**Background**

We sell toys online and want a battery walking toy robot for children of five and over. It answers a hand controller, walks, dances, plays songs and lights up. It travels by post in a light carton, and a robot that arrives broken or won't walk comes straight back. This is a cheap toy, so cost matters at every step. We expect to sell 100,000 a year.

**Goals**

- Stand 230 mm tall.
- Walk with steps that a child can see: the feet part by at least 20 mm.
- Have a fast run of at least 120 mm/s on a hard floor, go backward, and turn both ways.
- Have arms that a child can set at least 50 degrees forward or back, and that stay there.
- Play songs, and show light in head and chest.
- Run for 2 hours on one set of cells.

**Constraints**

- With the arms hanging, at most 210 mm wide and 100 mm deep. At most 500 g with cells.
- Power comes from ordinary AA cells (LR6, up to 14.5 x 50.5 mm); their number is open. There is nothing to charge.
- The controller exists. It sends 38 kHz infrared, and the robot must receive it from every side.
- It stands on a 5 degree slope, facing any way, with the arms in any position.
- With its feet held, it takes a 30 N push on the body from front, back or side.
- It survives four falls from 0.8 m onto a hard floor.
- A child may hold it back while it runs, without harm to the drive.
- EN 71-1 and EN IEC 62115 apply. The cells are reached only with a tool, and the fastener can't get lost.
- Indoor use, dry floors.

# The design

## What the numbers ask for

At 500 g the robot weighs 4.9 N, and a 0.8 m fall brings 3.9 J. The hard cases are the 30 N push on thin moving legs, and a forward tilt of a tall body on feet less than 100 mm long. The fast run and the visible step are separate demands, so I look for one drive that does both.

## Walking without lifting a foot

| Choice | Option | Verdict |
|---|---|---|
| Gait | Feet lifted by cranks | At 23 mm a step, 120 mm/s needs 5 steps a second. The body must also lean over each foot, whose inner edge is about 9 mm off centre |
| | **Driven wheels in both feet, legs that swing passively** | Steady drive gives the run, alternate pulses the walk |
| Motors | One, with a foot that steers in reverse | Turns one way only |
| | **One reversible motor a foot** | Turns both ways, and puts the weight low |
| Leg | One link, foot fixed to it | A 10 degree swing lifts one end of the 59 mm wheelbase by 10 mm |
| | **Two parallel links** | The sole stays level |

Each leg has two links, 66 mm between hip and ankle pins and 18 mm apart. They swing 10 degrees each way, so the feet part by 2 x 66 x sin 10° = 23 mm. A tongue on the rear link meets jaws on the front link and ends the swing there, not in the shells.

## Keeping the body over its feet

Two free parallelograms would let the body sink forward or back onto the stops. A rocker in the pelvis joins the legs: its balls sit in forks 14.5 mm above the front hips, so one leg can go back only as the other comes forward. A small compression spring centres it.

The rocker also takes the push: 30 N x 66 / 14.5 = 137 N on its post. The post stands on the hip frame with a rib along the direction of load. Where both leave the spring's trough, the stress is 137 N x 7.4 mm / 36 mm³ = 28 MPa, against about 40 MPa for ABS. That leaves out the sharp corner there, which raises the stress: the frame still needs a radius at that place, and the sum a notch factor.

The links are acetal, ribbed against sideways bending. Each 4 mm hip pin is pressed into its bare link and turns in a 13 mm seat between hip frame and hip cap. That pressing force passes through no shell.

## The drive inside a shoe

A 130-size motor lies along the foot, on edge, in a case 18 mm wide. Three stages give 32/8 x 32/8 x 30/9 = 53:1. At 6,400 rpm under load the wheels turn at 120 rpm, and 22 mm tyres give 138 mm/s. Without the last stage the run would be 460 mm/s, with only 0.024 N m at stall.

If the robot is held back, the tyres should slip first. With all the weight on one foot and a friction of 0.8, that takes 4.9 N x 0.8 x 0.011 m = 0.043 N m; the drive gives 0.08 N m stalled and needs about 0.02 N m running. If a hand jams the wheels, a 0.2 A resettable fuse for each motor opens.

The case's underside is 1.4 mm above the floor. An 18 mm tyre would put it on the floor, which sets the wheel size. A free roller carries each heel.

## Arms that stay put

A detent would hold only at its steps and wear when forced. Instead each arm has a hollow journal in a bulkhead split between the body shells, with a 10 x 1.5 mm O-ring in a groove. The seat leaves 1.3 mm for the 1.5 mm cord, a 13% squeeze. Gravity asks at most 0.028 kg x 9.8 x 0.05 m = 0.014 N m; I estimate the friction at 0.07 N m. A forced arm slips. The axis slopes down by 30 degrees, so the hands move outward as they swing.

## Head, lights and supply

The infrared receiver looks up through a tinted crown lens; in the chest it would lose the controller at each turn. The crown is also what a fall on the head hits, so the lens stands over ledges in both body shells. Lamps shine through a visor and a chest lens, and a 27 mm speaker sits behind a grille at the back of the head.

Three AA cells stand behind a door in the back and give 4.5 V. Two cells would leave the motors slow; four would widen the 44.6 mm well by a cell. The door's screw needs a tool and is captive. One board is screwed to the back of the well. Each motor's two wires run through forks on hip cap, link and gear case, with slack at the joints, so flexing stays away from the solder. Different kinds of lead have different plugs.

## Pieces and how they are made

At 100,000 a year, steel moulds pay for all the plastic. Every half is therefore drawn along one direction, with draft, 1.8 mm shell walls and leaning edges where mould halves shut on each other.

| Pieces | Material | Process |
|---|---|---|
| Body shells, door, arms, legs, speaker retainer | White ABS | Injection moulding |
| Feet, ears, hip frame and cap, wheels | Black ABS | Injection moulding |
| Crown, visor, chest lens; slider | Tinted clear ABS; red ABS | Injection moulding |
| Links, gear cases and lids, rocker, motor pinions, second gears, heel rollers | Acetal | Injection moulding |
| Crown and output gears | PA6, to run against acetal | Injection moulding |
| Tyres | TPE | Injection moulding |
| Hip and ankle pins | 23MnB4 | Headed, hardened |
| Axles, shafts | C10C | Cut from wire, pointed, knurled |
| Battery contacts | Spring steel, nickel plated | Stamping |
| Centring spring | Stainless 304 | Coiling |
| Board | FR4 | Etched, placed, soldered |

Motors, speaker, switch, receiver, head lamp, plugs, O-rings and 40 screws are bought.

## Building and mending

1. Fill each gear case, close its lid, and press on the wheels.
2. Pin on the links; close foot and leg shells round them.
3. Lay both legs in the hip cap; add hip frame, spring and rocker.
4. Fit contacts, switch, speaker and board in the rear shell.
5. Lay in legs and crown, plug in the leads, add arms and ears, and close the front shell with eight screws.
6. Fit the cells and the door; as a final test, drive the robot forward, back and round both ways.

Those eight screws open everything in the body again; a foot opens with two, once its leg shells are off.

## Against the brief

| Target | Verdict |
|---|---|
| 230 mm tall; 210 x 100 mm at most | Met: 230 mm; about 190 x 90 mm, arms hanging |
| 500 g | To be weighed: I budgeted 400 g, but the pieces add up to about 450 g |
| Feet part by 20 mm | Met: 23 mm |
| 120 mm/s, backward, both turns | Both ways and both turns met. Speed met by calculation on fresh cells only: 138 mm/s, but under 120 mm/s once the three cells drop below about 4.1 V. Before release both motors need a faster winding, chosen for the voltage that the cells still give after two hours; it draws more current, so fuses and running time must be worked out again. The model still has the slower winding |
| Arms 50 degrees, staying put | Range met: 60 degrees; friction to be tested |
| Songs, two lights | To be tested: speaker, head lamp and lenses are in place, but the board's parts, the chest lamp among them, are not drawn yet |
| 2 hours | To be tested: about 2 Ah / 0.4 A = 5 h |
| AA cells; tool and captive screw | Met: three cells take 43.5 x 50.5 mm of a 44.6 x 54.6 mm well, whose contact leaves must still change (see below); the screw has a cross recess, and a 2.1 mm hole in the door keeps its 2.5 mm thread |
| Received from every side | To be tested through the tinted lens |
| 5 degree slope | To be tested. Facing downhill is worst: 16.5 mm to the wheels, less 4 mm for raised arms, over a centre of mass about 100 mm up, gives 7 degrees. Rolling away isn't ruled out: the slope turns the wheels with 4.9 N x sin 5° x 0.011 m = 0.005 N m, and only friction in gears and motors, still to be measured, holds them |
| 30 N push | To be tested. Sideways, I estimate that a link reaches 65 MPa, about acetal's yield, at 50 N on one foot |
| Falls; EN 71-1, EN IEC 62115 | To be tested |
| Held back without harm | Slip before stall by calculation; fuse to be tested |
| Low cost | Not costed: pieces, moulds and assembly must be priced before the moulds are ordered |

I accept some weak spots. Play in the joints lets the body rock by an estimated 0.9 mm each way. Moves are timed, without sensors, so distances shrink as the cells run down. One I don't accept, and it stays open: the longest cells load the contact leaves close to yield, so the leaves must become longer or thinner. The two motor plugs are alike; swapped, they show as a wrong turn in the final test.

design.py (build123d, millimetres) builds the pieces and their assembly, and ends with product, the parts list, where each made piece names the folder of its shop programs. Part 1 of 3:

FILE: design.py
"""Walking toy robot, 230 mm: a wheel drive in each foot, parallel links in each leg, arms set by hand. It faces +y."""

import math
from bisect import bisect
from functools import cache
from itertools import accumulate

from build123d import *


def box(u0, u1, v0, v1):
    return [(u0, v0), (u1, v0), (u1, v1), (u0, v1)]


WALL = 1.8
DRAFT, BOSS_DRAFT, PIN_DRAFT, RIB_DRAFT = 1.5, 1, 0.7, 0.6
SHUT_OFF = 3  # the lean of a deep window's edge, where the mould's halves shut on each other
CORNER_R, THIN_CORNER_R, RIB_ROOT_R = 0.9, 0.7, 0.6  # in the inside corners of shells, of lenses and gear case, and at the bulkheads' roots
REAR, FRONT = -1, 1
INNER, OUTER = -1, 1
LEFT, RIGHT = -1, 1

# Sculpted bodies are rows of sections. Upright and centred: z, half width, depth to the rear, depth to the front, fullness. Front depths
TORSO = [(102, 10, 10, 10, 3), (106, 18, 17, 15, 3.5), (110, 25, 20.5, 17, 4), (114, 27.6, 22, 18, 4.2), (124, 27.6, 22, 18, 4.2), (131, 28.8, 22.5, 19.5, 3.8),
         (136, 31.6, 23.5, 22, 3.2), (142, 34.7, 24.3, 24.5, 2.8), (148, 36, 24.5, 26, 2.7), (161, 34.8, 24.3, 26, 3.4), (171, 33.8, 23, 23, 4), (176, 33, 19, 19, 3.6),
         (179, 31, 12.5, 12.5, 3.2), (180.5, 28, 6, 6, 2.8), (181, 24, 1.4, 1.4, 2.6)]
HEAD = [(172, 14, 7, 8, 3), (175, 20, 10.5, 12, 3.2), (179, 21.7, 13, 16, 3.2), (184, 22, 16.2, 20, 3.2), (189, 22, 18.8, 22, 3.2), (198, 22, 21.6, 23, 3.2),
        (207, 21.7, 22.4, 22.5, 3.2), (212, 20, 20, 20, 2.8), (216, 15, 14, 14, 2.4), (218, 8, 7, 7, 2.2)]
HELMET = [(202, 20, 33, 27, 2.8), (208, 23, 35, 28, 2.5), (213.3, 24.8, 33, 27, 1.8), (216.5, 22.5, 28.5, 24, 1.8), (219.5, 19.5, 21, 20.5, 2.2), (222.5, 15.8, 17.3, 17, 2.3),
          (225.5, 11, 12.5, 12, 2.2), (227.2, 6, 7, 7, 2.1), (227.8, 1.4, 1.4, 1.4, 2)]
CREST = [(210, 23, 28, 26, 2.6), (215, 22, 26.8, 25, 2.6), (219, 19.5, 24, 23, 2.7), (222, 17.3, 21.3, 21, 2.5), (225, 14, 18.3, 18.5, 2.3), (227.5, 9.8, 14, 15, 2.2),
         (229.2, 5.5, 9, 8.5, 2.2), (230, 1.2, 1.4, 1.4, 2)]
BELT = [(90, 31, 25, 20, 2.2), (100, 32.3, 26, 21, 2.2), (112, 33, 26, 21, 2.2), (124, 32.7, 24, 20.5, 2.2)]
CODPIECE = [(77, 15, 12, 11, 3.5), (80, 17, 16.5, 15, 3.5), (84, 19, 21.3, 19, 3.5), (90, 21, 25.5, 21.5, 3.5), (97, 22, 28, 23, 3.5), (104, 22, 29, 23.7, 3.5), (116, 22, 28, 23.5, 3.5)]
# Lying: x, lowest z, highest z, depth to the rear, depth to the front, fullness
PELVIS = [(-22, 85.3, 119, 19.5, 17, 4), (-10, 81.8, 119, 20.5, 18, 4), (0, 81, 119, 20.8, 18.3, 4), (10, 81.8, 119, 20.5, 18, 4), (22, 85.3, 119, 19.5, 17, 4)]
ARMOUR = [(24, 147, 172, 11, 11, 2.2), (29, 144.5, 175, 13.5, 13.5, 2.2), (34, 143.3, 178.3, 17, 17, 2.2), (41, 142.6, 181.7, 20, 20, 2.2), (50, 142.3, 183.7, 20.7, 20.7, 2.1),
          (58, 143.5, 182.3, 19.3, 19.3, 2.1), (64, 146, 178.7, 16.2, 16.2, 2), (68, 149, 174, 12.5, 12.5, 2), (71, 154, 167.5, 7, 7, 2), (72.2, 159.5, 162.5, 1.4, 1.4, 2)]
# Outlines seen from behind, right half: x, z
BRIM = {0: [(0, 210.2), (21, 206.8), (27, 210), (27, 232), (0, 232)], 22: [(0, 211.4), (21, 207.6), (26, 211), (26, 231), (0, 231)], 36: [(0, 219), (21, 210), (25, 213), (25, 230), (0, 230)]}
CREST_FRAME = [(0, 218), (5, 217.3), (9.5, 215.3), (14.5, 224.3), (11.5, 232), (0, 232)]
BELT_BAND = {0: [(0, 93), (10, 95.2), (36, 112.6), (36, 118), (31.5, 119.9), (25, 116.1), (22, 113.4), (0, 113.4)],
             22: [(0, 93.6), (10, 95.8), (35, 112.6), (35, 117.4), (31.5, 119.3), (25, 115.5), (22, 112.6), (0, 112.6)],
             30: [(0, 94), (10, 96.2), (34, 112.3), (34, 114), (31.5, 115), (25, 111), (22, 109), (0, 109)]}
COD_PLATE = {0: [(0, 79.2), (6.5, 79.2), (10.8, 95.5), (12.8, 110), (12.8, 112.9), (0, 112.9)], 23: [(0, 79.9), (6, 79.9), (10.1, 95.5), (12.1, 110), (12.1, 112.3), (0, 112.3)],
             31: [(0, 80.2), (5, 80.2), (8.8, 95.5), (10.8, 107), (10.8, 108.5), (0, 108.5)]}
COD_GROOVE = [(1.6, 81), (3, 84), (5.2, 86.6)]
PELVIS_HALF_WIDTH = 18.4
ARCH = [(43.8, 135), (44.6, 147), (45.6, 151.5), (47.3, 156), (50, 160.5), (53, 163.6), (55.5, 164.8), (58, 164.5), (62.5, 162.2), (67, 159.4), (78, 157.3), (78, 135)]
ARCH_BEVEL = (0.7, 3.5)  # depth, width
# Raised panels: height, outline
TORSO_PANELS = [(1.2, [(23.3, 184), (31.3, 184), (30.6, 179), (27.5, 171.5), (23, 164), (18.5, 157), (13, 152), (10.5, 163.5), (16.5, 168), (21, 174)]),
                (1.1, [(23, 141.9), (38, 137.5), (33, 131), (21.6, 138.4)]),
                (0.6, [(25.6, 128.9), (32, 128.3), (32, 126.9), (25.6, 127.5)]), (0.6, [(25.6, 121.6), (32, 122), (32, 120.6), (25.6, 120.2)])]
COLLAR = (0.5, [(0, 163.8), (12, 163.8), (22, 170), (25, 183), (21.3, 183), (18.3, 173.5), (13, 168.5), (6.5, 166.3), (0, 165.8)])
CHEST_PANELS = [(0.9, [(14, 150), (21, 158), (29.5, 165), (32, 152), (29, 145.5), (17, 143.5)]), (0.8, [(2, 135.5), (16, 137), (18, 132), (2, 130)]),
                (0.8, [(2, 128), (16, 129.5), (17, 125), (2, 123)]), (0.8, [(2, 121), (15, 122.5), (15.5, 118), (2, 116)])]
ARMOUR_PANELS = [(1.3, [(31, 171.6), (44.5, 172.3), (52, 176.5), (58.3, 186), (65.5, 182.3), (56.8, 172), (46.7, 168.2), (45.2, 169.7), (31, 169.3)]),
                 (0.8, [(31, 166.8), (42.5, 166.6), (43.7, 165), (42.5, 161), (35.5, 153), (31, 153)]),
                 (0.9, [(58.5, 170.8), (75, 162), (75, 155), (64, 155), (54.5, 163)])]
ARMOUR_RIVET, HEAD_RIVET, RIVET_D = (45.6, 165.8), (0, 184), 1.8
HEAD_SPINE = (0.8, [(0, 176), (3.1, 176), (3.1, 211), (0, 211)])
HEAD_BAND = (0.4, [(0, 196.3), (11.5, 196.3), (14.5, 195.3), (17.5, 196), (20.5, 199), (20.5, 205.5), (17.5, 204.2), (14, 203.6), (10, 204.4), (0, 204.4)])
EAR_Z, EAR_R, EAR_TIP, EAR_RING = 197, 7.3, 29, 5.8
EAR_HOUSING = [(17, 13.6), (22.2, 13.4), (25, 12.2), (26.3, 9.4), (26.5, 6)]  # x, radius; an arc runs through the middle three
EAR_HOLLOW = [(16, 11.8), (22.1, 11.6), (23.8, 10.9), (24.6, 9.2), (24.7, 6)]

# The arm hangs from the centre of its ball; its axis slopes outward and down
SHOULDER = (52, 0, 164)
SHOULDER_SLOPE, SHOULDER_RANGE = 30, 60
ARM_POSE = {LEFT: -4, RIGHT: 10}
BALL_BACK = -1.5
# z, inner x, outer x, depth to the rear, depth to the front, fullness
FOREARM = [(-71, 6, 32, 13, 13, 2.3), (-64, -0.3, 36, 17.5, 17.5, 2.3), (-55, -2.2, 38.3, 19.4, 19, 2.3), (-48, -3.2, 36, 19.3, 18.5, 2.3), (-42, -3.6, 31, 18.5, 17, 2.3), (-35, -3.3, 24.5, 16, 14.5, 2.2),
           (-27, -2, 19, 13, 12, 2.2), (-21, -3.4, 15.6, 10.6, 10.6, 2.1), (-16, -6.3, 14, 10.1, 10.1, 2), (-11, -10.8, 13.6, 11.9, 11.9, 2), (-6, -14.5, 15, 15, 15, 2),
           (0, -16.5, 16.4, 16.5, 16.5, 2), (6, -15.3, 15.3, 15.3, 15.3, 2), (11, -12.2, 12.2, 12.2, 12.2, 2), (15, -6.8, 6.8, 6.8, 6.8, 2), (16.4, -1.4, 1.4, 1.4, 1.4, 2)]
CUFF_AT, CUFF_TILT = (19.9, -60), 14
CUFF = [(-9.6, -18.5, 18, 17.8, 17.4, 2.3), (-8, -19.4, 19.1, 18.8, 18.3, 2.3), (-4, -21, 20.5, 20, 19.4, 2.3), (0, -22.3, 21.5, 21, 20.3, 2.3)]
FINGERS = [(-98.7, 23.6, 26.4, 1.4, 1.4, 2), (-97.8, 21, 31, 6, 6, 2.2), (-94.5, 19.8, 35.8, 10.5, 10.5, 2.5), (-90, 21.5, 38.8, 13.3, 13.3, 2.8), (-85.5, 23.3, 40.4, 14.7, 14.7, 3), (-81, 21, 40.6, 15.3, 15.3, 3),
           (-76, 15, 39.5, 15.5, 15.5, 3), (-69, 12, 36.8, 15, 15, 2.8), (-62, 14, 32.5, 13, 13, 2.6)]
THUMB = [(-89.7, 13.8, 16.4, 1.4, 1.4, 2), (-88.7, 11.3, 17.6, 3.5, 5.5, 2.2), (-85.5, 8.8, 18, 5.5, 9.5, 2.4), (-82, 7.4, 18, 7.5, 12, 2.6), (-79, 7, 21, 10, 13, 2.8), (-75, 7.3, 27, 12.3, 13.3, 2.8), (-66, 8.5, 28, 12.5, 12.5, 2.6)]
FOREARM_PANELS = [(0.5, [(6.7, -28), (11, -37.5), (16.3, -46), (18.5, -49), (24, -45), (25, -28), (12, -22)]),
                  (1.5, [(24.2, -28), (34.5, -39), (31, -42.5), (29.5, -47), (28, -53), (26.5, -62), (18.4, -64.3), (13.8, -59.3), (14.8, -52.6), (20.4, -51), (21.8, -45), (21, -37.5)])]
ELBOW_GUARD = [(-40, 13, 28, 9, 8, 3.2), (-29, 8, 24.3, 10.5, 9, 3.2), (-21, 7, 20, 9.3, 8, 3.2), (-14, 7, 16.6, 7.5, 6.5, 3.2)]
GUARD_OUTLINE = [(10, -18), (21, -15.7), (33, -38), (19, -38)]
THUMB_PANEL = (0.5, [(4, -74.5), (10.3, -75.5), (11.8, -84.3), (4, -84)])
HAND_PANELS = [(0.6, [(17, -70), (22, -76.5), (27.5, -84.5), (31, -86), (45, -83.5), (45, -64)]), (1.6, [(32.5, -82.3), (32, -80), (33, -78.3), (44, -72), (44, -80.3), (34.5, -83.3)]),
               (0.3, [(22, -87), (29, -89.8), (45, -88), (45, -80), (22, -78)])]
ARM_SCREWS = [((4.7, -21.3), 6.5), ((17.7, -65.8), 1.6)]  # place, depth of the seat from the seam

# Legs and feet are split along the leg; their rows lie about that seam
LEG_X, FOOT_X = 30, 32
# z, rear y, front y, depth inward, depth outward, fullness. Front y
LEG = [(4, -43, 18, 21.8, 28.3, 2.8), (20, -42, 18, 21, 28, 2.8), (31, -40, 17, 19.3, 26.8, 2.6), (38, -37.3, 16, 17.8, 23.8, 2.5), (46, -33, 14, 16.4, 20, 2.5), (54, -27.6, 11.8, 15, 15.8, 2.5),
       (61, -21, 10.3, 13.4, 12, 2.8), (64.5, -19.2, 10.2, 12.2, 10.7, 3), (69.5, -20.2, 11, 12.2, 10.6, 3), (74, -19.8, 11, 12, 10.8, 3), (78, -18.8, 10.5, 11.4, 11.3, 3.4), (85, -19.3, 11, 11, 11.6, 3.5),
       (95, -20, 11.7, 11, 12, 3.4), (100, -18.5, 10.7, 9, 9.3, 3.2), (103.6, -15, 8.5, 6, 5.7, 2.8), (105.4, -10, 4, 1.5, 1.4, 2.4)]
HEM = [(-50, 40), (-39, 37.6), (-34, 33.9), (-26.9, 23.4), (-25.5, 19.9), (-19.8, 14.9), (-16.9, 8.5), (-6.4, 8.5), (-3.3, 12.4), (2.3, 27.3), (7.5, 37.4), (12.8, 42.8), (26, 46), (26, -5), (-50, -5)]
HEM_TIP = {INNER: 12.3, OUTER: 8.5}
HEM_NOTCH = [(-50, 41.8), (-38.2, 39.3), (-33.4, 35.2), (-30, 25), (-50, 25)]  # under the calf's strip
THIGH_OPENING_Z, THIGH_EDGE_X, THIGH_CHEEK = 83.7, 28, (8.2, 99)  # the cheek, in front of this y and up to this z, closes the opening's far end
CALF_PANEL = (0.7, [(-33, 55.5), (-28.5, 53.7), (-26, 49), (-22, 43.5), (-15, 39.5), (-6, 38.5), (4, 41), (12, 47), (20, 56), (20, 60), (-33, 60)])
HEM_PANEL = (0.5, [(-45, 42), (-33, 45.5), (-28, 39), (-22, 30), (-16, 24), (-4, 23.5), (6, 29), (28, 46), (28, 2), (-45, 2)])
THIGH_PANEL = (0.5, [(-23, 85), (-6, 85), (-3.5, 87.5), (-3.5, 108), (-23, 108)])
KNEE_BAND = (0.5, box(-30, 30, 65.5, 74.5))
CALF_STRIP = (1.2, [(-48, 30), (-30, 30), (-26, 48.5), (-48, 48.5)], {INNER: 10.3, OUTER: 7.5})
CALF_SPINE = (1.3, [(-7.5, 63), (-1.5, 63), (-1, 40), (-1.5, 4), (-17, 4), (-16.5, 34), (-12.5, 50)])
CALF_SPOTS = [(-5.3, 57, 2.3, 2.3), (-7, 50.3, 2.8, 3), (-9, 42.4, 3.3, 3.6)]  # y, z, half width, half height
CALF_VENTS = [(-9.5, z) for z in (29, 24, 19, 14)]
KNEE = (-4.5, 69.5)
KNEE_FACE = {INNER: 15.5, OUTER: 12.7}
# y, lowest z, highest z, half width twice, fullness
SOLE_Z, SOLE_T = 1.5, 1.5
SHOE = [(-53.3, -2, 8, 17, 17, 2.3), (-52.3, -5, 11, 20, 20, 2.4), (-50.5, -9.8, 15.8, 21.7, 21.7, 2.6), (-47, -15.3, 21.3, 22.6, 22.6, 2.7), (-42, -19.3, 25.3, 22.6, 22.6, 2.6), (-35, -21, 27, 21.8, 21.8, 2.3),
        (-25, -21, 27, 21.3, 21.3, 2.2), (8, -19, 25, 21.4, 21.4, 2.2), (20, -16, 22, 20.3, 20.3, 2.2), (28, -14, 20, 17.7, 17.7, 2.3), (34, -11.5, 17.5, 14, 14, 2.4), (38, -5, 11, 10, 10, 2.5)]
INSTEP = [(-40, -15, 21, 12, 12, 4), (-36, -21.4, 27.4, 15.5, 15.5, 3.3), (-31.2, -25.2, 31.2, 16.8, 16.8, 3.4), (-26.5, -29, 35, 17.4, 17.4, 3.7), (-20, -31.3, 37.3, 17.6, 17.6, 4), (4, -31.8, 37.8, 17.4, 17.4, 4), (13, -31.4, 37.4, 16.9, 16.9, 3.8),
          (20, -28, 34, 16.8, 16.8, 4), (26, -24, 30, 16.7, 16.7, 4.3), (31.3, -16.8, 22.8, 15.5, 15.5, 4.3), (33.5, -8, 14, 9.5, 9.5, 3.5)]
FOOT_SIDE = {0: [(-53, 2.3), (-52.2, SOLE_Z), (36.2, SOLE_Z), (37, 2.3), (37, 42), (-53, 42)], 19: [(-52.6, 2.5), (-51.8, 1.7), (35.7, 1.7), (36.5, 2.5), (36.5, 41), (-52.6, 41)],
             25: [(-52, 3.4), (-51.2, 2.6), (34.2, 2.6), (35, 3.4), (35, 40), (-52, 40)]}
HEEL_GROOVES = [[(-51.7, 16.9), (-47.7, 14.6), (-44.7, 10.5), (-43, 5.5)], [(-48, 22.4), (-43.7, 19), (-39.7, 13.5), (-37, 11), (-24, 11.5), (-6, 9)], [(-42.6, 26.3), (-38.8, 22), (-34.5, 16.5), (-26, 15.5), (-16, 13.3), (-6, 12.5)]]
FOOT_RIB = (0.5, [(-11, 4), (-19, 9.4)], 1.4)  # height, line, width
INSTEP_WINDOW_Z, INSTEP_WINDOW_HALF = 30.1, 8.2
FOOT_TAB = [(-14, 2.2), (-8, 2.2), (-8, 5), (-13, 5.2), (-14, 4.9)]
SILL, SILL_Z = [(20, -43), (22, -43), (23, -10), (22.3, 8), (20.3, 16), (20, 16)], (2.7, 4.4)

# Screw joints, for 2.3 mm pan-head tapping screws
SCREW_D, PILOT_D, CLEAR_D, WELL_D, FLOOR = 2.3, 1.8, 2.5, 5, 1.6
SMALL_SCREW_D, SMALL_PILOT_D = 2, 1.6  # for switch and board
BOSS_D, WELL_BOSS_D, PILOT_DEPTHS = 4.6, 7.4, (14, 10, 10, 7.5)
BODY_SCREWS = [((side * x, z), seat) for x, z, seat in ((18.8, 212.6, 7), (40.6, 177.4, 6), (32.6, 146, 6), (29.2, 114.1, 6)) for side in (LEFT, RIGHT)]
LEG_SCREW, FOOT_SCREWS = ((-32.5, 41.3), 3.4), [((-44.3, 17.7), 4.5), ((32.6, 9), 3.4)]
LAND, HEEL_LAND, SHOULDER_LAND = 0.5, (140, 12.2), (113, 6.2)  # width; way and level of the lands on the lips of two wells
LIP, LIP_HEIGHT, LIP_PLAY = (1.1, 1.7), 1.2, 0.1

# Back of the head and torso
GRILLE, GRILLE_D, GRILLE_RINGS = (0, 198.5), 2.3, ((5.1, 8), (10.2, 12))
SPEAKER_D, SPEAKER_DEPTH, SPEAKER_Y, RETAINER_X = 27, 5, -13.5, 16.5
PAD_D, PAD_T, PAD_GAP = 12, 1.5, 1  # foam on the speaker's magnet, squeezed by a third
CROWN = [(-8, -21.2), (8, -21.2), (9.4, -12), (10, 0), (9.4, 10), (8, 17), (-8, 17), (-9.4, 10), (-10, 0), (-9.4, -12)]
CROWN_Z, CROWN_TAB = 216, (13.5, 3, 1.4)  # reach, half width, thickness
CROWN_LEDGE = (6.5, 1.2, 0.5)  # under each side of the lens: from x, thickness, lead-in
CROWN_LINE_Y = -15
CROWN_ROOF = [(y, half, height, height, 2) for y, half, height in ((-21, 13.5, 6), (-17, 13.6, 10), (-14, 14.3, 11.8), (-10, 15, 13.3), (0, 16.5, 14.5), (10, 15, 13.3), (13, 14, 12.6), (17, 12, 10.6))]  # the lens's inside
RECEIVER_SIZE, RECEIVER_Z = (5, 7, 2.8), 226.2  # TSOP38238 infrared receiver, which looks up through the crown
SWITCH, KNOB, OVERTRAVEL = (30, 162), 3.4, 0.3
SWITCH_PADS = [[(26.8, 156.5), (33.2, 156.5), (33.2, 165.6), (31.4, 168), (28.6, 168), (26.8, 165.6)], [(-33.2, 155.4), (-26.8, 155.4), (-26.8, 168.8), (-29.4, 168.8), (-33.2, 163.6)]]
SWITCH_PAD_Y, BLANK_HOLE_D = -17.8, 4.7
SWITCH_TRAVEL, SWITCH_PITCH, STEM, STEM_LENGTH = 3, 15, 3, 5  # SS12F15 slide switch
SWITCH_X, SWITCH_Y, SWITCH_PILOT_DEPTH, SLIDER_FOOT = 29.2, -9, 6.1, 5.2
VISOR = [(0, 192), (6, 192), (13, 196), (14.5, 204), (0, 202.5)]
VISOR_Y, CHEST_LENS, CHEST_LENS_D, CHEST_LENS_Y, LENS_FLANGE = 14, (0, 154), 17, 21.5, 1.8

# Battery door, and a well for three IEC LR6 (AA) cells, 14.5 x 50.5 at most
DOOR, DOOR_GAP = box(-24, 24, 113.1, 171), 0.25
DOOR_TAB = (4.9, 9.8, 1.7)  # from x, to x, length
DOOR_SEAT = ((-16.3, 113), (-18.6, 171))  # y, z at bottom and top
DOOR_SCREW, DOOR_SCREW_Y, DOOR_EAR_D, FINGER_W, FINGER_Z, FINGER_Y = (0, 108.3), -23.5, 7.8, 11, 98.5, -21.5
DOOR_THREAD, DOOR_NECK_D, DOOR_LAND = (2.5, 3.7), 1.85, (2.1, 2)  # a captive screw: its short thread is wound through a land in the door, and its neck then slides there
DOOR_SCREW_LENGTH = 12
SHIELD = {20: [(0, 128.5), (8, 129.3), (12.3, 132.5), (17.3, 152.3), (13.5, 161.5), (10, 166.8), (0, 166.8)], 30: [(0, 133), (5, 133.3), (8.3, 135), (12.3, 154), (10.8, 160.5), (8, 164.7), (0, 164.7)]}
SHIELD_FIELD = [(0, 134.7), (4.5, 135), (7, 136), (10.3, 153.5), (9.5, 160), (7, 163.4), (0, 163.4)]
SHIELD_STEP = [(0, 149.7), (4.5, 149.7), (6.5, 152.3), (12, 152.3), (12, 164), (0, 164)]
SHIELD_HEX, SHIELD_DIAMOND = ((0, 157.7), 4), ((9.2, 158), 2.7)
DOOR_WING = (2.2, [(9, 133), (15.3, 135), (16.3, 137.5), (15, 143.3), (11, 145.3)])
DOOR_PLATE = (0.5, [(0, 113.8), (5, 113.8), (5, 118), (8.7, 118.5), (8.7, 123), (6.2, 125), (6.5, 127.3), (11, 128), (12, 130.5), (20.5, 128.5), (13.5, 134), (0, 134)])
DOOR_RIDGE = (0.6, [(8, 112), (22, 112), (17, 116.3), (10.3, 116.5)])
CELL_D, CELL_LENGTH, CELL_PITCH, CELL_Y, CELL_Z = 14.3, 50.3, 14.7, -11.8, 142
WELL, WELL_Y, WELL_WALL = box(-22.3, 22.3, 114.7, 169.3), -4.6, 1.5
STRIP, STRIP_R, PLATE_W, TAIL_W, TAIL = 0.2, 0.8, 13, 2.4, 3  # contact plates
LEAF_W, LEAF_SLOT, LEAF_ROOT, LEAF_ANGLE, LEAF_TIP, LEAF_TIP_ANGLE = 4, 0.6, 1.8, 19, 2.3, 45
LEAF_PRELOAD = 8  # degrees: each leaf is pressed in 0.45 mm by the shortest cell, and 1.1 mm by the longest
GUIDE, GUIDE_Y = [(0.75, -0.4), (0.75, 0.3), (1.7, 0.9), (1.7, 1.7)], -15.9  # half of a rib that parts two plates and holds their edges down: across, height
BOARD_SIZE, BOARD_AT, BOARD_T, BOARD_HOLE_X = (48, 38), (0, 2, 151), 1.2, 20.5
# Each kind of lead has a plug that fits no other socket: JST series, poles, and x, z from the board's middle
SOCKETS = {"supply": ("PH", 2, (0, -15)), "left motor": ("ZH", 2, (-14, -15)), "right motor": ("ZH", 2, (14, -15)), "head": ("PH", 4, (7, 15)), "receiver": ("PH", 3, (-4, 15))}
POLE_PITCH, SOCKET_END, SOCKET_W = {"PH": 2, "ZH": 1.5}, {"PH": 1.95, "ZH": 1.5}, {"PH": 4.5, "ZH": 3.5}  # JST PH and ZH top-entry headers
SOCKET_HEIGHT, PLUG_HEIGHT, POLE_HOLE = {"PH": 6, "ZH": 4.5}, {"PH": 8, "ZH": 5.6}, {"PH": 0.75, "ZH": 0.73}

# Shoulder journal, along its axis from the centre of the ball
SEAT_D, JOURNAL_PLAY, BULKHEAD, END_PLAY, FLANGE_D, FLANGE_T, JOURNAL_BORE = 12.6, 0.25, (-5.4, -2.4), 0.15, 15.5, 1.6, 6.8
RING_BORE, RING_CORD, GROOVE_W = 10, 1.5, 1.9  # an O-ring in a groove of the journal, squeezed 13% by the seat

# Leg links and pelvis; only the rear link's top shows
HIP_Z, ANKLE_Z, FRONT_Y, REAR_Y, SWING = 96, 30, 4, -14, 10
BARREL_D, BARREL_X, STEM_X, LINK_W = 8, 18.8, (24.5, 27.5), 4
REAR_LINK_BACK, REAR_LINK_W = 1.4, 6
# Ribs against sideways bending: the x that they reach, by height
RIB_T, REAR_RIB = 2.6, {40: 24.4, 56: 22.8, 89: 22.8, 91.2: 22, 92.6: 20, 94: 20}
FRONT_RIB, FRONT_GUSSET = {31: 29, 52: 31.5, 60: 31.5, 75: 34.5, 94: 34.5}, {84: 24.4, 93: 20, 94: 20}
STOP_Z, TONGUE_REACH, TONGUE_H, JAW_REACH, JAW_TIP, JAW_ROOT, STOP_CHAMFER = 64, 11.5, 6, 10, 3, 10, 1.2  # the swing's stop, between the links
HIP_PIN_D, HIP_PIN_END, HIP_PIN_X, HIP_PIN_HEAD, HIP_HOLE, HIP_PRESS = 4, 3.6, (5, 31), (6.4, 1.2), 4.12, 3.55  # pressed into its link, it turns in the frame
PIN_D, PIN_LENGTH, PIN_HEAD, PIN_HOLE, PIN_PRESS = 2.5, 22, (4.6, 1), 2.62, 2.46  # ankle pins
ANKLE_D, FRONT_LINK_W, LINK_SCREW_Z, LINK_PEG_Z, LINK_BOSS_D, PEG_D = 6, 6.4, 56, 79, 5.8, 2.4
LEVER_X, ROCKER_Z, ROCKER_T, ROCKER_HUB, BALL_D, POST_D, ROCKER_PLAY = (19.1, 22.5), 110.5, 3, 10.4, 4, 4.6, 0.12
ROCKER_ARM = [(1, 5), (12, 3.1), (18.3, 1.55), (20.5, 1.3)]  # x, half width
FRAME_HALF, FRAME_D, WEB, FRAME_BOSS = 18.5, 7.2, 1.6, 6.8
FRAME_SCREWS, FRAME_PEGS = [(side * x, y) for x, y in ((11.4, -4.5), (10, 10.4)) for side in (LEFT, RIGHT)], [(-5, -5), (5, -5)]
SPRING_D, SPRING_WIRE, SPRING_LENGTH, SPRING_FREE, SPRING_COILS, SPRING_Y = 5.5, 0.6, 10, 12.5, 5, -6.5
WAIST_ROOM = box(-26.3, 26.3, 109.5, 114.5)

# Wires lie in forks that pinch them
WIRE_D, WIRE_NOTCH, CLIP_GAP, CLIP_T, CLIP_HEIGHT = 0.9, (-4, 88.2), 1.7, 1.2, 2.6
LINK_CLIPS, CASE_CLIPS, SUPPLY_CLIP = [(-3, 56.4), (-3, 71.6)], [(-22, 20.5), (-9.3, 25.2)], (19, 127)

# Foot drive: a 130 motor and three stages
MODULE, SHIFT, BACKLASH = 0.5, 0.4, 0.1
PINION_TOOTH, WHEEL_TOOTH = (0.78, 1.35), (1.15, 1.25)  # addendum and dedendum in modules: long enough to mesh when the shafts' play opens them
MOTOR_TEETH, CROWN_TEETH, CROWN_PINION, SECOND_TEETH, SECOND_PINION, OUTPUT_TEETH = 8, 32, 8, 32, 9, 30
MOTOR_Y, MOTOR_Z, MOTOR_SIZE = -7, 15, (20, 15, 25)
SHAFT_D, SHAFT_LENGTH, SHAFT_HOLE, SHAFT_PRESS, KNURL_PRESS, SHAFT_KNURL = 2, 16, 2.12, 1.94, 1.97, 3.2
SHAFT_SEAT, GEAR_FLOAT = 2.06, 0.1  # a fixed shaft's far end, and a gear's end play on each side
CROWN_AT, AXLE_AT = (6, MOTOR_Z), (16.5, 11)
CROWN_FACE, CROWN_X = (7.7, 8.6), (-4, -2.8, -1.75)  # radii of the teeth; back, root and tip
# The second pinion reaches past the output gear, so that its boss in the lid stays clear of that gear's teeth over the axle's end play
CROWN_PINION_X, SECOND_X, SECOND_PINION_X, OUTPUT_X, PINION_Y = (-0.9, 2.3), (-0.4, 1.8), (1.8, 5.8), (2.5, 5.3), (3, 6.3)
CROWN_HUB, PINION_HUB_D, MOTOR_SHAFT = 0.4, 4.6, 9.5
CASE_INSIDE, CASE_HALF, CASE_WALL, CASE_LUG, LID_LUG = 7.7, 9, 1.4, 10.2, 12
CASE_SCREWS, CASE_PEGS, CASE_PEG_D = [(-5, 28), (-3.9, 6.6), (-24.5, 28.2)], [(-26, 12), (-1, 17)], 3
NOSE_SCREW, NOSE_D, NOSE_SEAT = (26, 17.6), 6.6, 6.9  # its head is sunk, clear of the tyre
SPIGOT_D, SPIGOT_HEIGHT, BOSS_ROOT_R = 3.8, 1.4, 0.4
TYRE_D, RIM_D, TYRE_STRETCH, WHEEL_X, RIM_RIB = 22, 18, 0.6, (9.3, 13.3), (0.5, 1)
ROLLER_AT, ROLLER_D, ROLLER_W, ROLLER_WEB = (-42.5, 5), 10, 3.4, 1.4
MOTOR_RPM = 6400  # under load
RATIO = CROWN_TEETH / MOTOR_TEETH * SECOND_TEETH / CROWN_PINION * OUTPUT_TEETH / SECOND_PINION


# ---------------------------------------------------------------- sculpting

UPRIGHT = Plane.ZX  # rows along z, halves along y
LYING = Plane.XZ  # rows along x; its normal is -y
LEGWISE = Plane(origin=(0, 0, 0), x_dir=(0, 0, 1), z_dir=(-1, 0, 0))  # rows along z, across y; its normal is -x
FOOTWISE = Plane.YZ  # rows along y, across z, halves along x


def centred(rows):
    return [(s, -half, half, *rest) for s, half, *rest in rows]


def whole(outline):
    """A symmetric outline from its right half, which starts and ends on the centre line."""
    points = [*outline, *((-x, z) for x, z in reversed(outline[1:-1]))]
    return [b for a, b, c in zip(points[-1:] + points, points, points[1:] + points[:1]) if b[0] or a[1] != b[1] or c[1] != b[1]]


def flipped(outline):
    return [(-x, z) for x, z in reversed(outline)]


def spread(rows, count):
    """Rows at even steps, on curves that pass through the given ones and never overshoot them."""
    steps = [math.hypot(b[0] - a[0], max(abs(v - u) for u, v in zip(a[1:5], b[1:5]))) for a, b in zip(rows, rows[1:])]
    rates = [[(v - u) / h for u, v in zip(a, b)] for a, b, h in zip(rows, rows[1:], steps)]
    slopes = [rates[0], *([2 * p * q / (p + q) if p * q > 0 else 0 for p, q in zip(a, b)] for a, b in zip(rates, rates[1:])), rates[-1]]
    run, out = [0, *accumulate(steps)], []
    for i in range(count):
        k = min(bisect(run, s := i * run[-1] / (count - 1)), len(steps)) - 1
        t, h = (s - run[k]) / steps[k], steps[k]
        out.append([(1 + 2 * t) * (1 - t) ** 2 * a + t * (1 - t) ** 2 * h * p + t * t * (3 - 2 * t) * b + t * t * (t - 1) * h * q for a, b, p, q in zip(rows[k], rows[k + 1], slopes[k], slopes[k + 1])])
    return out


def grown(rows, grow):
    """Rows of the body that lies that far outside (or, if negative, inside) the given one."""
    fine = spread(rows, 200)
    along, first, last = [r[0] for r in fine], fine[0][0], fine[-1][0]

    def row_at(s):
        k = min(max(bisect(along, s), 1), len(fine) - 1)
        return [a + (b - a) * (s - along[k - 1]) / (along[k] - along[k - 1]) for a, b in zip(fine[k - 1], fine[k])]

    out, pick = [], max if grow > 0 else min
    for r in fine[::3] + fine[-1:]:
        s = first - grow + (r[0] - first) * (last - first + 2 * grow) / (last - first)
        near = [(row_at(s + grow * math.sin(t)), grow * math.cos(t)) for t in (math.radians(a) for a in range(-90, 91, 3)) if first - 1e-6 <= s + grow * math.sin(t) <= last + 1e-6]
        low, high, *depths = (pick(way * row[i] + step for row, step in near) for i, way in ((1, -1), (2, 1), (3, 1), (4, 1)))
        spare = max(0.8 - low - high, 0) / 2
        out.append((s, -low - spare, high + spare, *(max(d, 0.4) for d in depths), r[5]))
    return out


def arch(s, low, high, depth, power, slope, base):
    """Half a section: from high to low across the parting, leaning in by the draft. Power 2 is an ellipse, 4 nearly square."""
    middle, half = (low + high) / 2, (high - low) / 2
    lean = min(slope * abs(depth), 0.6 * half)
    turns = [k * math.pi / 200 for k in range(201)]
    rise = [math.sin(t) ** (2 / power) if 0 < k < 200 else 0 for k, t in enumerate(turns)]
    fine = [(s, middle + (half - lean * r) * math.copysign(abs(math.cos(t)) ** (2 / power), math.cos(t)), base + (depth - base) * r) for t, r in zip(turns, rise)]
    run = [0, *accumulate(map(math.dist, fine, fine[1:]))]
    spots = [(bisect(run, d := run[-1] * k / 16) - 1, d) for k in range(1, 16)]
    points = [fine[0], *(tuple(a + (b - a) * (d - run[i]) / (run[i + 1] - run[i]) for a, b in zip(fine[i], fine[i + 1])) for i, d in spots), fine[-1]]
    ways = [Vector(0, -lean, way * depth).normalized() * (run[-1] / 16) for way in (1, -1)]
    return Edge.make_spline(points, ways, parameters=list(range(17)), scale=False)


def with_planes(lofted):
    """The lofted solid, with true planes for those of its faces that are flat."""
    return Solid(Shell([Face(face.outer_wire()) if face.is_planar else face for face in lofted.faces()]))


def body(rows, side, at, grow=0.0, past=0.0):
    """The half of a smooth solid on that side of its parting (0: both halves), grown or shrunk all round. A room reaches past the parting."""
    rows = grown(rows, grow) if grow else rows
    rows = spread(rows, 22 if rows[-1][0] - rows[0][0] < 65 else 36)
    facing, wires = 1 if sum(at.z_dir) > 0 else -1, []
    for k, (s, low, high, minus, plus, power) in enumerate(rows):
        a, b = rows[max(k - 1, 0)], rows[min(k + 1, len(rows) - 1)]
        slope = math.tan(math.radians(2)) * min(math.hypot(1, max(abs(b[1] - a[1]), abs(b[2] - a[2])) / (b[0] - a[0])), 4)
        edges = [arch(s, low, high, way * facing * (plus if way > 0 else minus), power, slope, -way * facing * past) for way in ((side,) if side else (1, -1))]
        wires.append(at * Wire(edges + [Edge.make_line(edges[0] @ 1, edges[0] @ 0)] * bool(side)))
    return with_planes(Solid.make_loft(wires))


def inset(outline, by):
    """The outline with each side moved inward."""
    turn = math.copysign(1, sum(a[0] * b[1] - a[1] * b[0] for a, b in zip(outline, outline[1:] + outline[:1])))
    out = []
    for a, b, c in zip(outline[-1:] + outline, outline, outline[1:] + outline[:1]):
        m, n = (Vector(p[1] - q[1], q[0] - p[0]).normalized() * turn for p, q in ((a, b), (b, c)))
        step = (m + n) * (by / (1 + m.dot(n)))
        out.append((b[0] + step.X, b[1] + step.Y))
    return out


def stepped(levels, axis, radius=0.0):
    """A block through outlines at several levels along an axis: {level: outline}. The outlines are (y, z), (x, z) or (x, y)."""
    wires = []
    for level, outline in levels.items():
        face = Face(Wire.make_polygon([(*p[:"xyz".index(axis)], level, *p["xyz".index(axis):]) for p in outline]))
        wires.append((face.fillet_2d(radius, face.vertices()) if radius else face).outer_wire())
    return Solid.make_loft(wires, ruled=True)


def drafted(outline, axis, root, tip, angle=RIB_DRAFT, true_at=None, radius=0.0):
    """A block that narrows by the draft from root to tip; the outline is its true size at the root, or at the level named."""
    rate = math.tan(math.radians(angle)) * math.copysign(1, tip - root)
    return with_planes(stepped({level: inset(outline, rate * (level - (root if true_at is None else true_at))) for level in (root, tip)}, axis, radius))


def ring(centre, r, count, start=0):
    return [(centre[0] + r * math.cos(math.radians(start + 360 * k / count)), centre[1] + r * math.sin(math.radians(start + 360 * k / count))) for k in range(count)]


def post(at, axis, root, tip, d, angle=BOSS_DRAFT):
    """A round boss or core pin, d across at its tip and wider by the draft at its root."""
    k = "xyz".index(axis)
    plane = Plane((*at[:k], root, *at[k:]), z_dir=[math.copysign(i == k, tip - root) for i in range(3)])
    if not angle:
        return Solid.make_cylinder(d / 2, abs(tip - root), plane)
    return Solid.make_cone(d / 2 + abs(tip - root) * math.tan(math.radians(angle)), d / 2, abs(tip - root), plane)


def cored(at, axis, mouth, floor, d):
    """A cored hole, d across at its mouth and narrower by the draft at its floor."""
    return post(at, axis, floor, mouth, d, -PIN_DRAFT)


def turned(profile, axis, arc=360):
    """A solid of revolution: the profile is (place along the axis, radius), and the axis a plane whose x runs along it and whose y is the radius."""
    return Solid.revolve(Face(Wire.make_polygon([axis.from_local_coords(p) for p in profile])), arc, Axis(axis.origin, axis.x_dir))


def lead_in(at, axis, mouth, way, d, size=0.3):
    """The chamfer at the mouth of a hole that runs that way along the axis."""
    return post(at, axis, mouth - way * 0.1, mouth + way * (size + 0.05), d - 0.1, 45)


def clip(at, axis, root, way, turn=False, gap=CLIP_GAP):
    """A fork that stands on a face and takes wires; they run along the outline's second axis or, if turned, its first."""
    prongs = [box(*sorted((side * gap / 2, side * (gap / 2 + CLIP_T))), -1.3, 1.3) for side in (-1, 1)]
    prongs = [[(at[0] + p[turn], at[1] + p[not turn]) for p in prong] for prong in prongs]
    return [drafted(prong, axis, root - way * 0.3, root + way * CLIP_HEIGHT, true_at=root + way * CLIP_HEIGHT / 2) for prong in prongs]


def capped(profile):
    return [(profile[0][0], 0), *profile, (profile[-1][0], 0)]


def swept(levels, side, grow=0.0):
    """The block of a symmetric band, from just past the parting outward; levels are depths from the parting."""
    return stepped({side * (depth or -3): inset(whole(outline), -grow) for depth, outline in levels.items()}, "y")


def draped(rows, side, at, grow, outline, axis, least):
    """The outline laid on the body that is grown by so much; beside the body it lies at the least depth."""
    fine, k = spread(grown(rows, grow), 120), "xyz".index(axis)
    along = [r[0] for r in fine]

    def on_body(u, v):
        s, across, _ = at.to_local_coords(Vector(*(u, v)[:k], 0, *(u, v)[k:]))
        _, low, high, minus, plus, power = fine[min(bisect(along, s), len(fine) - 1)]
        off = min(abs(2 * across - low - high) / (high - low), 1) if along[0] < s < along[-1] else 1
        return Vector(*(u, v)[:k], side * max((plus if side > 0 else minus) * (1 - off ** power) ** (1 / power), least), *(u, v)[k:])

    sides = [[on_body(a[0] + (b[0] - a[0]) * i / 6, a[1] + (b[1] - a[1]) * i / 6) for i in range(7)] for a, b in zip(outline, outline[1:] + outline[:1])]
    return Wire([Edge.make_spline(points, parameters=list(range(7))) for points in sides])


def panel(rows, side, at, height, outlines, axis="y"):
    """Raised panels with bevelled edges: what lies within the outlines of a body that is larger by their height."""
    larger, k, out = body(rows, side, at, height), "xyz".index(axis), []
    flat = lambda outline, level: Wire.make_polygon([(*p[:k], level * side, *p[k:]) for p in outline])
    for outline in outlines:
        foot, top = inset(outline, -0.75 * height - 0.4), inset(outline, 0.2)
        wires = [flat(inset(foot, -0.4), -3), draped(rows, side, at, -0.6, foot, axis, 1), draped(rows, side, at, height + 0.4, top, axis, 2.5), flat(inset(top, 0.5), 38)]
        out += (larger & Solid.make_loft(wires, ruled=True)).solids()
    return out


def twin_panels(rows, side, panels):
    """Panels on an upright, centred body: each lies across its middle, or once on either side."""
    raised = lambda height, outline: panel(centred(rows), side, UPRIGHT, height, [outline])
    return [s for height, outline in panels for s in (raised(height, whole(outline)) if outline[0][0] == 0 else mirrored(raised(height, outline)))]


def mirrored(shapes):
    return [*shapes, *(s.mirror(Plane.YZ) for s in shapes)]


def joined(shapes):
    return shapes[0].fuse(*shapes[1:])


def rounded(room, mouth, radius):
    """A room with all its corners rounded but those of its mouth, the face that lies farthest that way."""
    rim = room.faces().sort_by(Axis((0, 0, 0), mouth))[-1].edges()
    return room.fillet(radius, [edge for edge in room.edges() if edge not in rim])


# ---------------------------------------------------------------- outer forms


def ear_form(profile, side, past=0.0):
    axis = Plane((0, -side * past, EAR_Z), x_dir=(1, 0, 0), z_dir=(0, side, 0))
    points = [axis.from_local_coords(p) for p in capped(profile)]
    flats = Wire.make_polygon(points[4:] + points[:3], close=False)
    return Solid.revolve(Face(Wire([*flats.edges(), Edge.make_three_point_arc(*points[2:5])])), 180, Axis(axis.origin, axis.x_dir))


def trunk(side, armour, grow=0.0, past=0.0):
    """The bodies that head, torso and pelvis are made of, with the shoulder armour on both sides."""
    form = lambda rows, at=UPRIGHT: body(rows, side, at, grow, past)
    pelvis = drafted(box(-PELVIS_HALF_WIDTH - grow, PELVIS_HALF_WIDTH + grow, 70, 125), "y", -3 * side, 30 * side, 1, true_at=0)
    ear = [(x + (u - x) * grow / -WALL, r + (v - r) * grow / -WALL) for (x, r), (u, v) in zip(EAR_HOUSING, EAR_HOLLOW)]
    return [form(centred(TORSO)), form(centred(HEAD)), form(centred(HELMET)) & swept(BRIM, side, 1.2 * grow), form(centred(BELT)) & swept(BELT_BAND, side, grow),
            form(centred(CODPIECE)) & swept(COD_PLATE, side, grow), form(PELVIS, LYING) & pelvis, *mirrored([*armour.solids(), ear_form(ear, side, past)])]


def rivet(rows, side, at, place, height):
    return body(rows, side, at, height) & post(place, "y", side, 30 * side, RIVET_D)


def arches(side):
    return mirrored([drafted(ARCH, "y", -4 * side, 30 * side, SHUT_OFF, true_at=14 * side)])


def arch_bevel(side):
    """The facet along the inner edge of the armour's arch."""
    (depth, width), outline = ARCH_BEVEL, [*ARCH[:7], (58, 161), (52, 135)]
    wide = inset(outline, -width)
    flat = lambda points, level: Wire.make_polygon([(x, level * side, z) for x, z in points])
    wires = [flat(inset(outline, 0.4), -3), draped(ARMOUR, side, LYING, -depth, outline, "y", 1), draped(ARMOUR, side, LYING, 0.2, wide, "y", 2.5), flat(inset(wide, -0.5), 30)]
    return Solid.make_loft(wires, ruled=True) - body(ARMOUR, side, LYING, -depth - 0.1, 4)


@cache
def body_skin(side):
    with BuildPart() as skin:
        add(joined(trunk(side, body(ARMOUR, side, LYING))))
        add(mirrored([arch_bevel(side)]), mode=Mode.SUBTRACT)
        add(body(centred(CREST), side, UPRIGHT) & drafted(whole(CREST_FRAME), "y", -side, 32 * side, DRAFT, true_at=12 * side))
        add(twin_panels(TORSO, side, [*TORSO_PANELS, COLLAR, *CHEST_PANELS * (side == FRONT)]))
        add(mirrored([*(s for height, outline in ARMOUR_PANELS for s in panel(ARMOUR, side, LYING, height, [outline])), rivet(ARMOUR, side, LYING, ARMOUR_RIVET, 0.4)]))
        if side == REAR:
            add(twin_panels(HEAD, side, [HEAD_BAND, HEAD_SPINE]))
            add(rivet(centred(HEAD), side, UPRIGHT, HEAD_RIVET, 1.2))
            add(mirrored([drafted(strip(COD_GROOVE, 0.9), "y", -28, -14, true_at=-14) - body(centred(CODPIECE), side, UPRIGHT, -0.4, 1)]), mode=Mode.SUBTRACT)
    return skin.part


def shoulder_axis(side):
    """For half revolves about the right shoulder's axis, from the centre of the ball; x runs outward."""
    return Plane((0, 0, 0), x_dir=(math.cos(math.radians(SHOULDER_SLOPE)), 0, -math.sin(math.radians(SHOULDER_SLOPE))), z_dir=(0, side, 0))


def limb(side, grow=0.0, past=0.0):
    """The bodies that the right arm is made of."""
    form = lambda rows, at=UPRIGHT: body(rows, side, at, grow, past)
    cuff_plane = Plane((CUFF_AT[0], 0, CUFF_AT[1]), x_dir=(-math.sin(math.radians(CUFF_TILT)), 0, math.cos(math.radians(CUFF_TILT))), z_dir=(0, 1, 0))
    band = [(-30, CUFF[0][0] + 0.3), (30, CUFF[0][0] + 0.3), (30, CUFF[-1][0] - 0.1), (-30, CUFF[-1][0] - 0.1)]
    cuff = form(CUFF, cuff_plane) & drafted(inset(band, -grow), "y", -3 * side, 25 * side, 1, true_at=-3 * side).moved(Location((CUFF_AT[0], 0, CUFF_AT[1]), (0, -CUFF_TILT, 0)))
    outboard = drafted(box(BALL_BACK - grow, 110, -110, 40), "y", -3 * side, 25 * side, 1, true_at=0).rotate(Axis.Y, SHOULDER_SLOPE)
    return [form(FOREARM) & outboard, cuff, form(FINGERS), form(THUMB)]


@cache
def arm_skin(side):
    with BuildPart() as skin:
        add(joined(limb(side)))
        add(body(ELBOW_GUARD, side, UPRIGHT) & drafted(GUARD_OUTLINE, "y", -side, 20 * side, 3))
        add(body(THUMB, side, UPRIGHT, THUMB_PANEL[0]) & drafted(THUMB_PANEL[1], "y", -side, 16 * side, 3))
        for rows, panels in ((FOREARM, FOREARM_PANELS), (FINGERS, HAND_PANELS)):
            add([s for height, outline in panels for s in panel(rows, side, UPRIGHT, height, [outline])])
    return skin.part


def hem(side):
    return drafted([(y, max(z, HEM_TIP[side]) if z > 0 else z) for y, z in HEM], "x", -4 * side, 33 * side, SHUT_OFF, true_at=0)


def hem_notch(side):
    return drafted(HEM_NOTCH, "x", -3 * side, (CALF_STRIP[2][side] - 0.4) * side, SHUT_OFF, true_at=4 * side)


def knee_disc(side):
    face = KNEE_FACE[side]
    disc = turned(capped([(9.5, 7.8), (face - 0.5, 5.6)]), Plane((0, *KNEE), x_dir=(side, 0, 0), z_dir=(0, 0, 1)))
    cog = [p for pair in zip(ring(KNEE, 4.9, 10, -8), ring(KNEE, 4.9, 10, 8), ring(KNEE, 3.9, 10, 12), ring(KNEE, 3.9, 10, 24)) for p in pair]
    return disc + drafted(cog, "x", side * (face - 1), side * face, 0) - post(KNEE, "x", side * (face + 1), side * (face - 0.4), 4.4, 0) + post(KNEE, "x", side * (face - 1), side * face, 2.6, 0)

@cache
def leg_skin(side):
    """The inner or outer half of the right leg, about its seam."""
    raised = lambda height, outline: body(LEG, side, LEGWISE, height) & drafted(outline, "x", -side, 33 * side, DRAFT, true_at=8 * side)
    with BuildPart() as skin:
        add(body(LEG, side, LEGWISE))
        for height, outline in (CALF_PANEL, HEM_PANEL, KNEE_BAND):
            add(raised(height, outline))
        height, outline, reach = CALF_STRIP
        add(body(LEG, side, LEGWISE, height) & drafted(outline, "x", -side, reach[side] * side, DRAFT))
        if side == OUTER:
            add(raised(*THIGH_PANEL))
            add(panel(LEG, side, LEGWISE, CALF_SPINE[0], [CALF_SPINE[1]], "x"))
            spots = body(LEG, side, LEGWISE, CALF_SPINE[0] + 0.5)
            add([spots & Solid.make_loft([Wire.make_ellipse(b + more, a + more, Plane((x, y, z), x_dir=(0, 0, 1), z_dir=(1, 0, 0))) for x, more in ((8, 0.4), (30, -0.4))]) for y, z, a, b in CALF_SPOTS])
            add([drafted(box(y - 4.5, y + 4.5, z - 2, z + 2), "x", 36, 20, DRAFT, true_at=27, radius=1.2) - body(LEG, side, LEGWISE, 0.3) for y, z in CALF_VENTS], mode=Mode.SUBTRACT)
        add(knee_disc(side))
    return skin.part


def shoe(side):
    """The bodies that a foot is made of."""
    block = stepped({side * (depth or -3): outline for depth, outline in FOOT_SIDE.items()}, "x")
    return [body(rows, side, FOOTWISE) & block for rows in (SHOE, INSTEP)]


def shoe_room(side):
    """The hollow of a foot's half, with a radius where sole, heel and toe meet its side."""
    (heel, _), (_, sole), _, (toe, _), (_, top), _ = FOOT_SIDE[0]
    block = lambda wall: drafted(inset(box(heel, toe, sole, top), wall), "x", -3 * side, 25 * side, true_at=-3 * side, radius=1.5)
    return rounded(body(SHOE, side, FOOTWISE, -WALL, 1) & block(SOLE_T), (-side, 0, 0), CORNER_R) + (body(INSTEP, side, FOOTWISE, -WALL, 1) & block(SOLE_T + 1))


def strip(line, width):
    """The outline of a groove along a line of points."""
    ahead = [(Vector(b) - Vector(a)).normalized() for a, b in zip(line[:1] + line, line[1:] + line[-1:])]
    return [(p[0] - way * t.Y * width / 2, p[1] + way * t.X * width / 2) for way in (1, -1) for p, t in list(zip(line, ahead))[::way]]


@cache
def foot_skin(side):
    with BuildPart() as skin:
        add(joined(shoe(side)))
        floor = body(SHOE, side, FOOTWISE, -0.4, 1)
        add([drafted(strip(line, 0.4), "x", 26 * side, -0.5 * side, true_at=0) - floor for line in HEEL_GROOVES], mode=Mode.SUBTRACT)
        height, line, width = FOOT_RIB
        add(body(SHOE, side, FOOTWISE, height) & drafted(strip(line, width), "x", 18 * side, 25 * side, DRAFT, true_at=21 * side))
        add(drafted(FOOT_TAB, "x", 20.3 * side, 23.8 * side, DRAFT))
        add(drafted(box(-45, 18, *SILL_Z), "x", 19.5 * side, 24 * side, DRAFT) & drafted(SILL if side > 0 else flipped(SILL), "z", 0, 6, 0))
    return skin.part


# ---------------------------------------------------------------- features that the shells share


def well_boss(at, axis, side, seat, floor=FLOOR):
    return post(at, axis, 34 * side, (seat - floor) * side, WELL_BOSS_D)


def clear_hole(at, axis, side, seat):
    return post(at, axis, -side, (seat + 0.5) * side, CLEAR_D, PIN_DRAFT)


def well(at, axis, side, seat):
    return post(at, axis, 40 * side, seat * side, WELL_D) + clear_hole(at, axis, side, seat)


def well_land(at, axis, side, toward, level):
    """Where a well leaves the skin at a slant, its lip ends in a flat land and not in a feather edge."""
    return post(ring(at, LAND, 1, toward)[0], axis, 40 * side, level * side, WELL_D + 0.1)


def boss(at, axis, side, tip, d=BOSS_D, hole=PILOT_D, root=34):
    """A hollow boss that stands on the wall; its tip lies that far from the parting, or past it if negative."""
    return post(at, axis, root * side, tip * side, d) - cored(at, axis, (tip - 1) * side, (root + 1) * side, hole + 0.06)


def boss_end(at, axis, side, tip, d=BOSS_D, hole=PILOT_D):
    return boss(at, axis, side, tip, d, hole, root=0)


def lip(rows, at, edge, start, end, side, groove=False):
    """A stretch of the seam's lip along the low (1) or high (2) edge of a body, or the groove that takes it; both lie on that side of the parting."""
    play, curves = LIP_PLAY * groove, []
    for depth in (LIP[0] - play, LIP[1] + 6 * play):
        fine = [r for r in spread(grown(rows, -depth), 640) if start - 6 * play <= r[0] <= end + 6 * play]
        curves.append(Edge.make_spline([at.from_local_coords((r[0], r[edge])) for r in (fine[round(k * (len(fine) - 1) / 12)] for k in range(13))]))
    a, b = curves
    face, way = Face(Wire([a, Edge.make_line(a @ 1, b @ 1), b, Edge.make_line(b @ 0, a @ 0)])), at.z_dir * sum(at.z_dir) * side
    return Solid.extrude(face.translate(way * -5 * play), way * (LIP_HEIGHT + 7 * play))


def stadium(at, width, top):
    """A tongue with a round end about a point, running up to a level."""
    with BuildSketch() as sketch:
        with Locations(at):
            Circle(width / 2)
            Rectangle(width, top - at[1], align=(Align.CENTER, Align.MIN))
    return sketch.face()


def tongue(at, width, top, root, tip):
    """That tongue as a block along y, of that width at its tip and wider by the draft at its root."""
    slope = abs(tip - root) * math.tan(math.radians(1))
    return Solid.make_loft([Plane.XZ.offset(-y) * stadium(at, width + 2 * more, top + more).outer_wire() for y, more in ((root, slope), (tip, 0))], ruled=True)


# ---------------------------------------------------------------- body


def seat_y(z):
    (y0, z0), (y1, z1) = DOOR_SEAT
    return y0 + (y1 - y0) * (z - z0) / (z1 - z0)


def behind_seat(by=0.0):
    """All that lies outside the door's sloping seat."""
    return drafted([(seat_y(95) + by, 95), (seat_y(180) + by, 180), (-45, 180), (-45, 95)], "x", -40, 40, 0)


def on_shoulder(shape):
    return mirrored([shape.rotate(Axis.Y, SHOULDER_SLOPE).translate(SHOULDER)])


def ear_bore(side, play=0.1):
    return mirrored([post((0, EAR_Z), "x", EAR_HOLLOW[-1][0] - 1.5, EAR_TIP, 2 * (EAR_R + play), 0)])


def crown_window():
    sill, rise, fall = CROWN_Z - 0.1, 30 * math.tan(math.radians(RIB_DRAFT)), 30 * math.tan(math.radians(SHUT_OFF))
    side_view = [(0, sill), (30, sill + rise), (30, 235 - fall), (0, 235)]
    return drafted(inset(CROWN, -0.15), "z", sill - 1, 236, 0) & drafted(whole(side_view), "x", -20, 20, 0)


def pelvis_slots(side):
    """Slots for the hip frame and the leg levers; in the rear shell, those that take the motor wires down below the seam."""
    tube, half, reach = {REAR: REAR_Y, FRONT: FRONT_Y}[side], FRAME_D / 2 + 0.1, FRONT_Y + side * 7.8
    frame = drafted(box(14, 19, HIP_Z - half, HIP_Z + half), "y", -3 * side, tube + side * half, SHUT_OFF, true_at=tube)
    lever = drafted(box(LEVER_X[0] - 0.6, LEVER_X[1] + 0.6, 100, 110), "y", -3 * side, reach, true_at=reach)
    wires = drafted(box(14, 19, WIRE_NOTCH[1] - 0.8, WIRE_NOTCH[1] + 0.8), "y", 3, WIRE_NOTCH[0] - 1.2, SHUT_OFF, true_at=WIRE_NOTCH[0])
    return mirrored([frame, lever, *[wires] * (side == REAR)])


def body_ribs(side):
    """The ribs that hold the ears and the crown. The crown's sides stand over ledges, which take a push or a fall on the head off its tabs."""
    rib = lambda outline, reach=30: drafted(outline, "y", reach * side, 0, true_at=0)
    (inner, thick, lead), top = CROWN_LEDGE, CROWN_Z - 0.15
    ledge = rib(box(inner, 11.8, top - thick, top))
    ledge = ledge.chamfer(lead, None, ledge.edges().filter_by_position(Axis.Y, -0.01, 0.01).sort_by(Axis.Z)[-1:])
    return mirrored([rib(box(21.6, 22.9, EAR_Z - 14, EAR_Z + 14), 13), rib(box(11.2, 12.3, CROWN_Z - 2, 228)) + ledge])


def armour_room(side):
    """The hollow of the right shoulder's armour, round the arm's bulkhead, which has a radius at its root."""
    room = body(ARMOUR, side, LYING, -WALL, 1) - on_shoulder(drafted(box(*BULKHEAD, -12, 24), "y", 30 * side, -2 * side, true_at=0))[0]
    wall = room.faces().sort_by(SortBy.AREA)[-1]
    return room.fillet(RIB_ROOT_R, [edge for edge in wall.edges() if edge.center().Y * side > 2])


def shoulder_seat(side):
    """The journal's seat in the bulkhead, flared at the seam so that it closes over the O-ring without nipping it."""
    start, end, r = BULKHEAD[0] - 2, BULKHEAD[1] + 2, SEAT_D / 2
    flare = [(-0.5 * side, -r - 0.6), (1.8 * side, -r + 0.35), (1.8 * side, r - 0.35), (-0.5 * side, r + 0.6)]
    return post((0, 0), "x", start, end, SEAT_D, 0) + drafted(flare, "x", start, end, 0)


def body_notches(side):
    reach, half, thick = CROWN_TAB
    return [*on_shoulder(shoulder_seat(side)), *mirrored([drafted(box(10.5, reach + 1, CROWN_Z - 0.1, CROWN_Z + thick + 0.1), "y", -side, side * (half + 0.1), 0)]), *ear_bore(side), *pelvis_slots(side)]


def body_lips(groove):
    return [*mirrored([lip(centred(TORSO), UPRIGHT, 2, 121.5, 139, FRONT, groove), lip(centred(HELMET), UPRIGHT, 2, 217.5, 220.5, FRONT, groove), lip(ARMOUR, LYING, 2, 45, 55.5, FRONT, groove),
                       lip(ARMOUR, LYING, 2, 59, 69, FRONT, groove), lip(PELVIS, LYING, 1, 8, 15.5, FRONT, groove)])]


END_WALLS = {1: WELL[0][1], -1: WELL[2][1]}  # the way each end wall of the well looks, and its z


def contact_x(way, leaves):
    """On each end wall a bridge lies under two cells, and an end contact under the third."""
    return way * CELL_PITCH * {1: 1, 2: -0.5}[leaves]


def contact_slots():
    return [drafted(box(x - TAIL_W / 2 - 0.1, x + TAIL_W / 2 + 0.1, *sorted((z - 0.25 * way, z + 1.05 * way))), "y", WELL_Y - 0.5, WELL_Y + WELL_WALL + 0.5, 0)
            for way, z in END_WALLS.items() for x in (contact_x(way, 1), contact_x(way, 2))]


def contact_guides():
    """Ribs beside and between the plates, with lips over their edges."""
    return [drafted([(way * k * CELL_PITCH + x, z + way * height) for x, height in [*GUIDE, *flipped(GUIDE)]], "y", WELL_Y + 0.3, GUIDE_Y, true_at=WELL_Y)
            for way, z in END_WALLS.items() for k in (-1.5, 0.5, 1.5)]


def door_hooks():
    """Windows behind the skin, into which the door's tabs hook."""
    return mirrored([drafted(box(4.5, 10.2, DOOR[2][1] + 0.05, DOOR[2][1] + 3), "y", -14, seat_y(DOOR[2][1]) - 1.55)])


def battery_pocket(wall=0.0):
    """The door's pocket, the well and the finger recess; with a wall, the housing round them."""
    door = drafted(inset(DOOR, -DOOR_GAP - wall), "y", -34, -12, true_at=-18, radius=1.2 + wall) & behind_seat(wall)
    cells = drafted(inset(WELL, -wall), "y", -20, WELL_Y + wall, true_at=WELL_Y + wall)
    cells = cells.fillet(THIN_CORNER_R + wall / 2, cells.edges().filter_by(lambda edge: abs(edge.center().X) > 1).group_by(Axis.Y)[-1])
    finger = tongue((0, FINGER_Z + FINGER_W / 2), FINGER_W + 2 * wall, 113.5, -34, FINGER_Y + wall)
    ear = tongue(DOOR_SCREW, DOOR_EAR_D + 2 * (DOOR_GAP + wall), 114.2, -26, -12) & behind_seat(wall)
    return joined([door, cells, finger, ear])


def nut_y():
    return seat_y(DOOR_SCREW[1]) + WELL_WALL


def switch_bosses():
    return [(SWITCH_X, SWITCH[1] + way * SWITCH_PITCH / 2) for way in (-1, 1)]
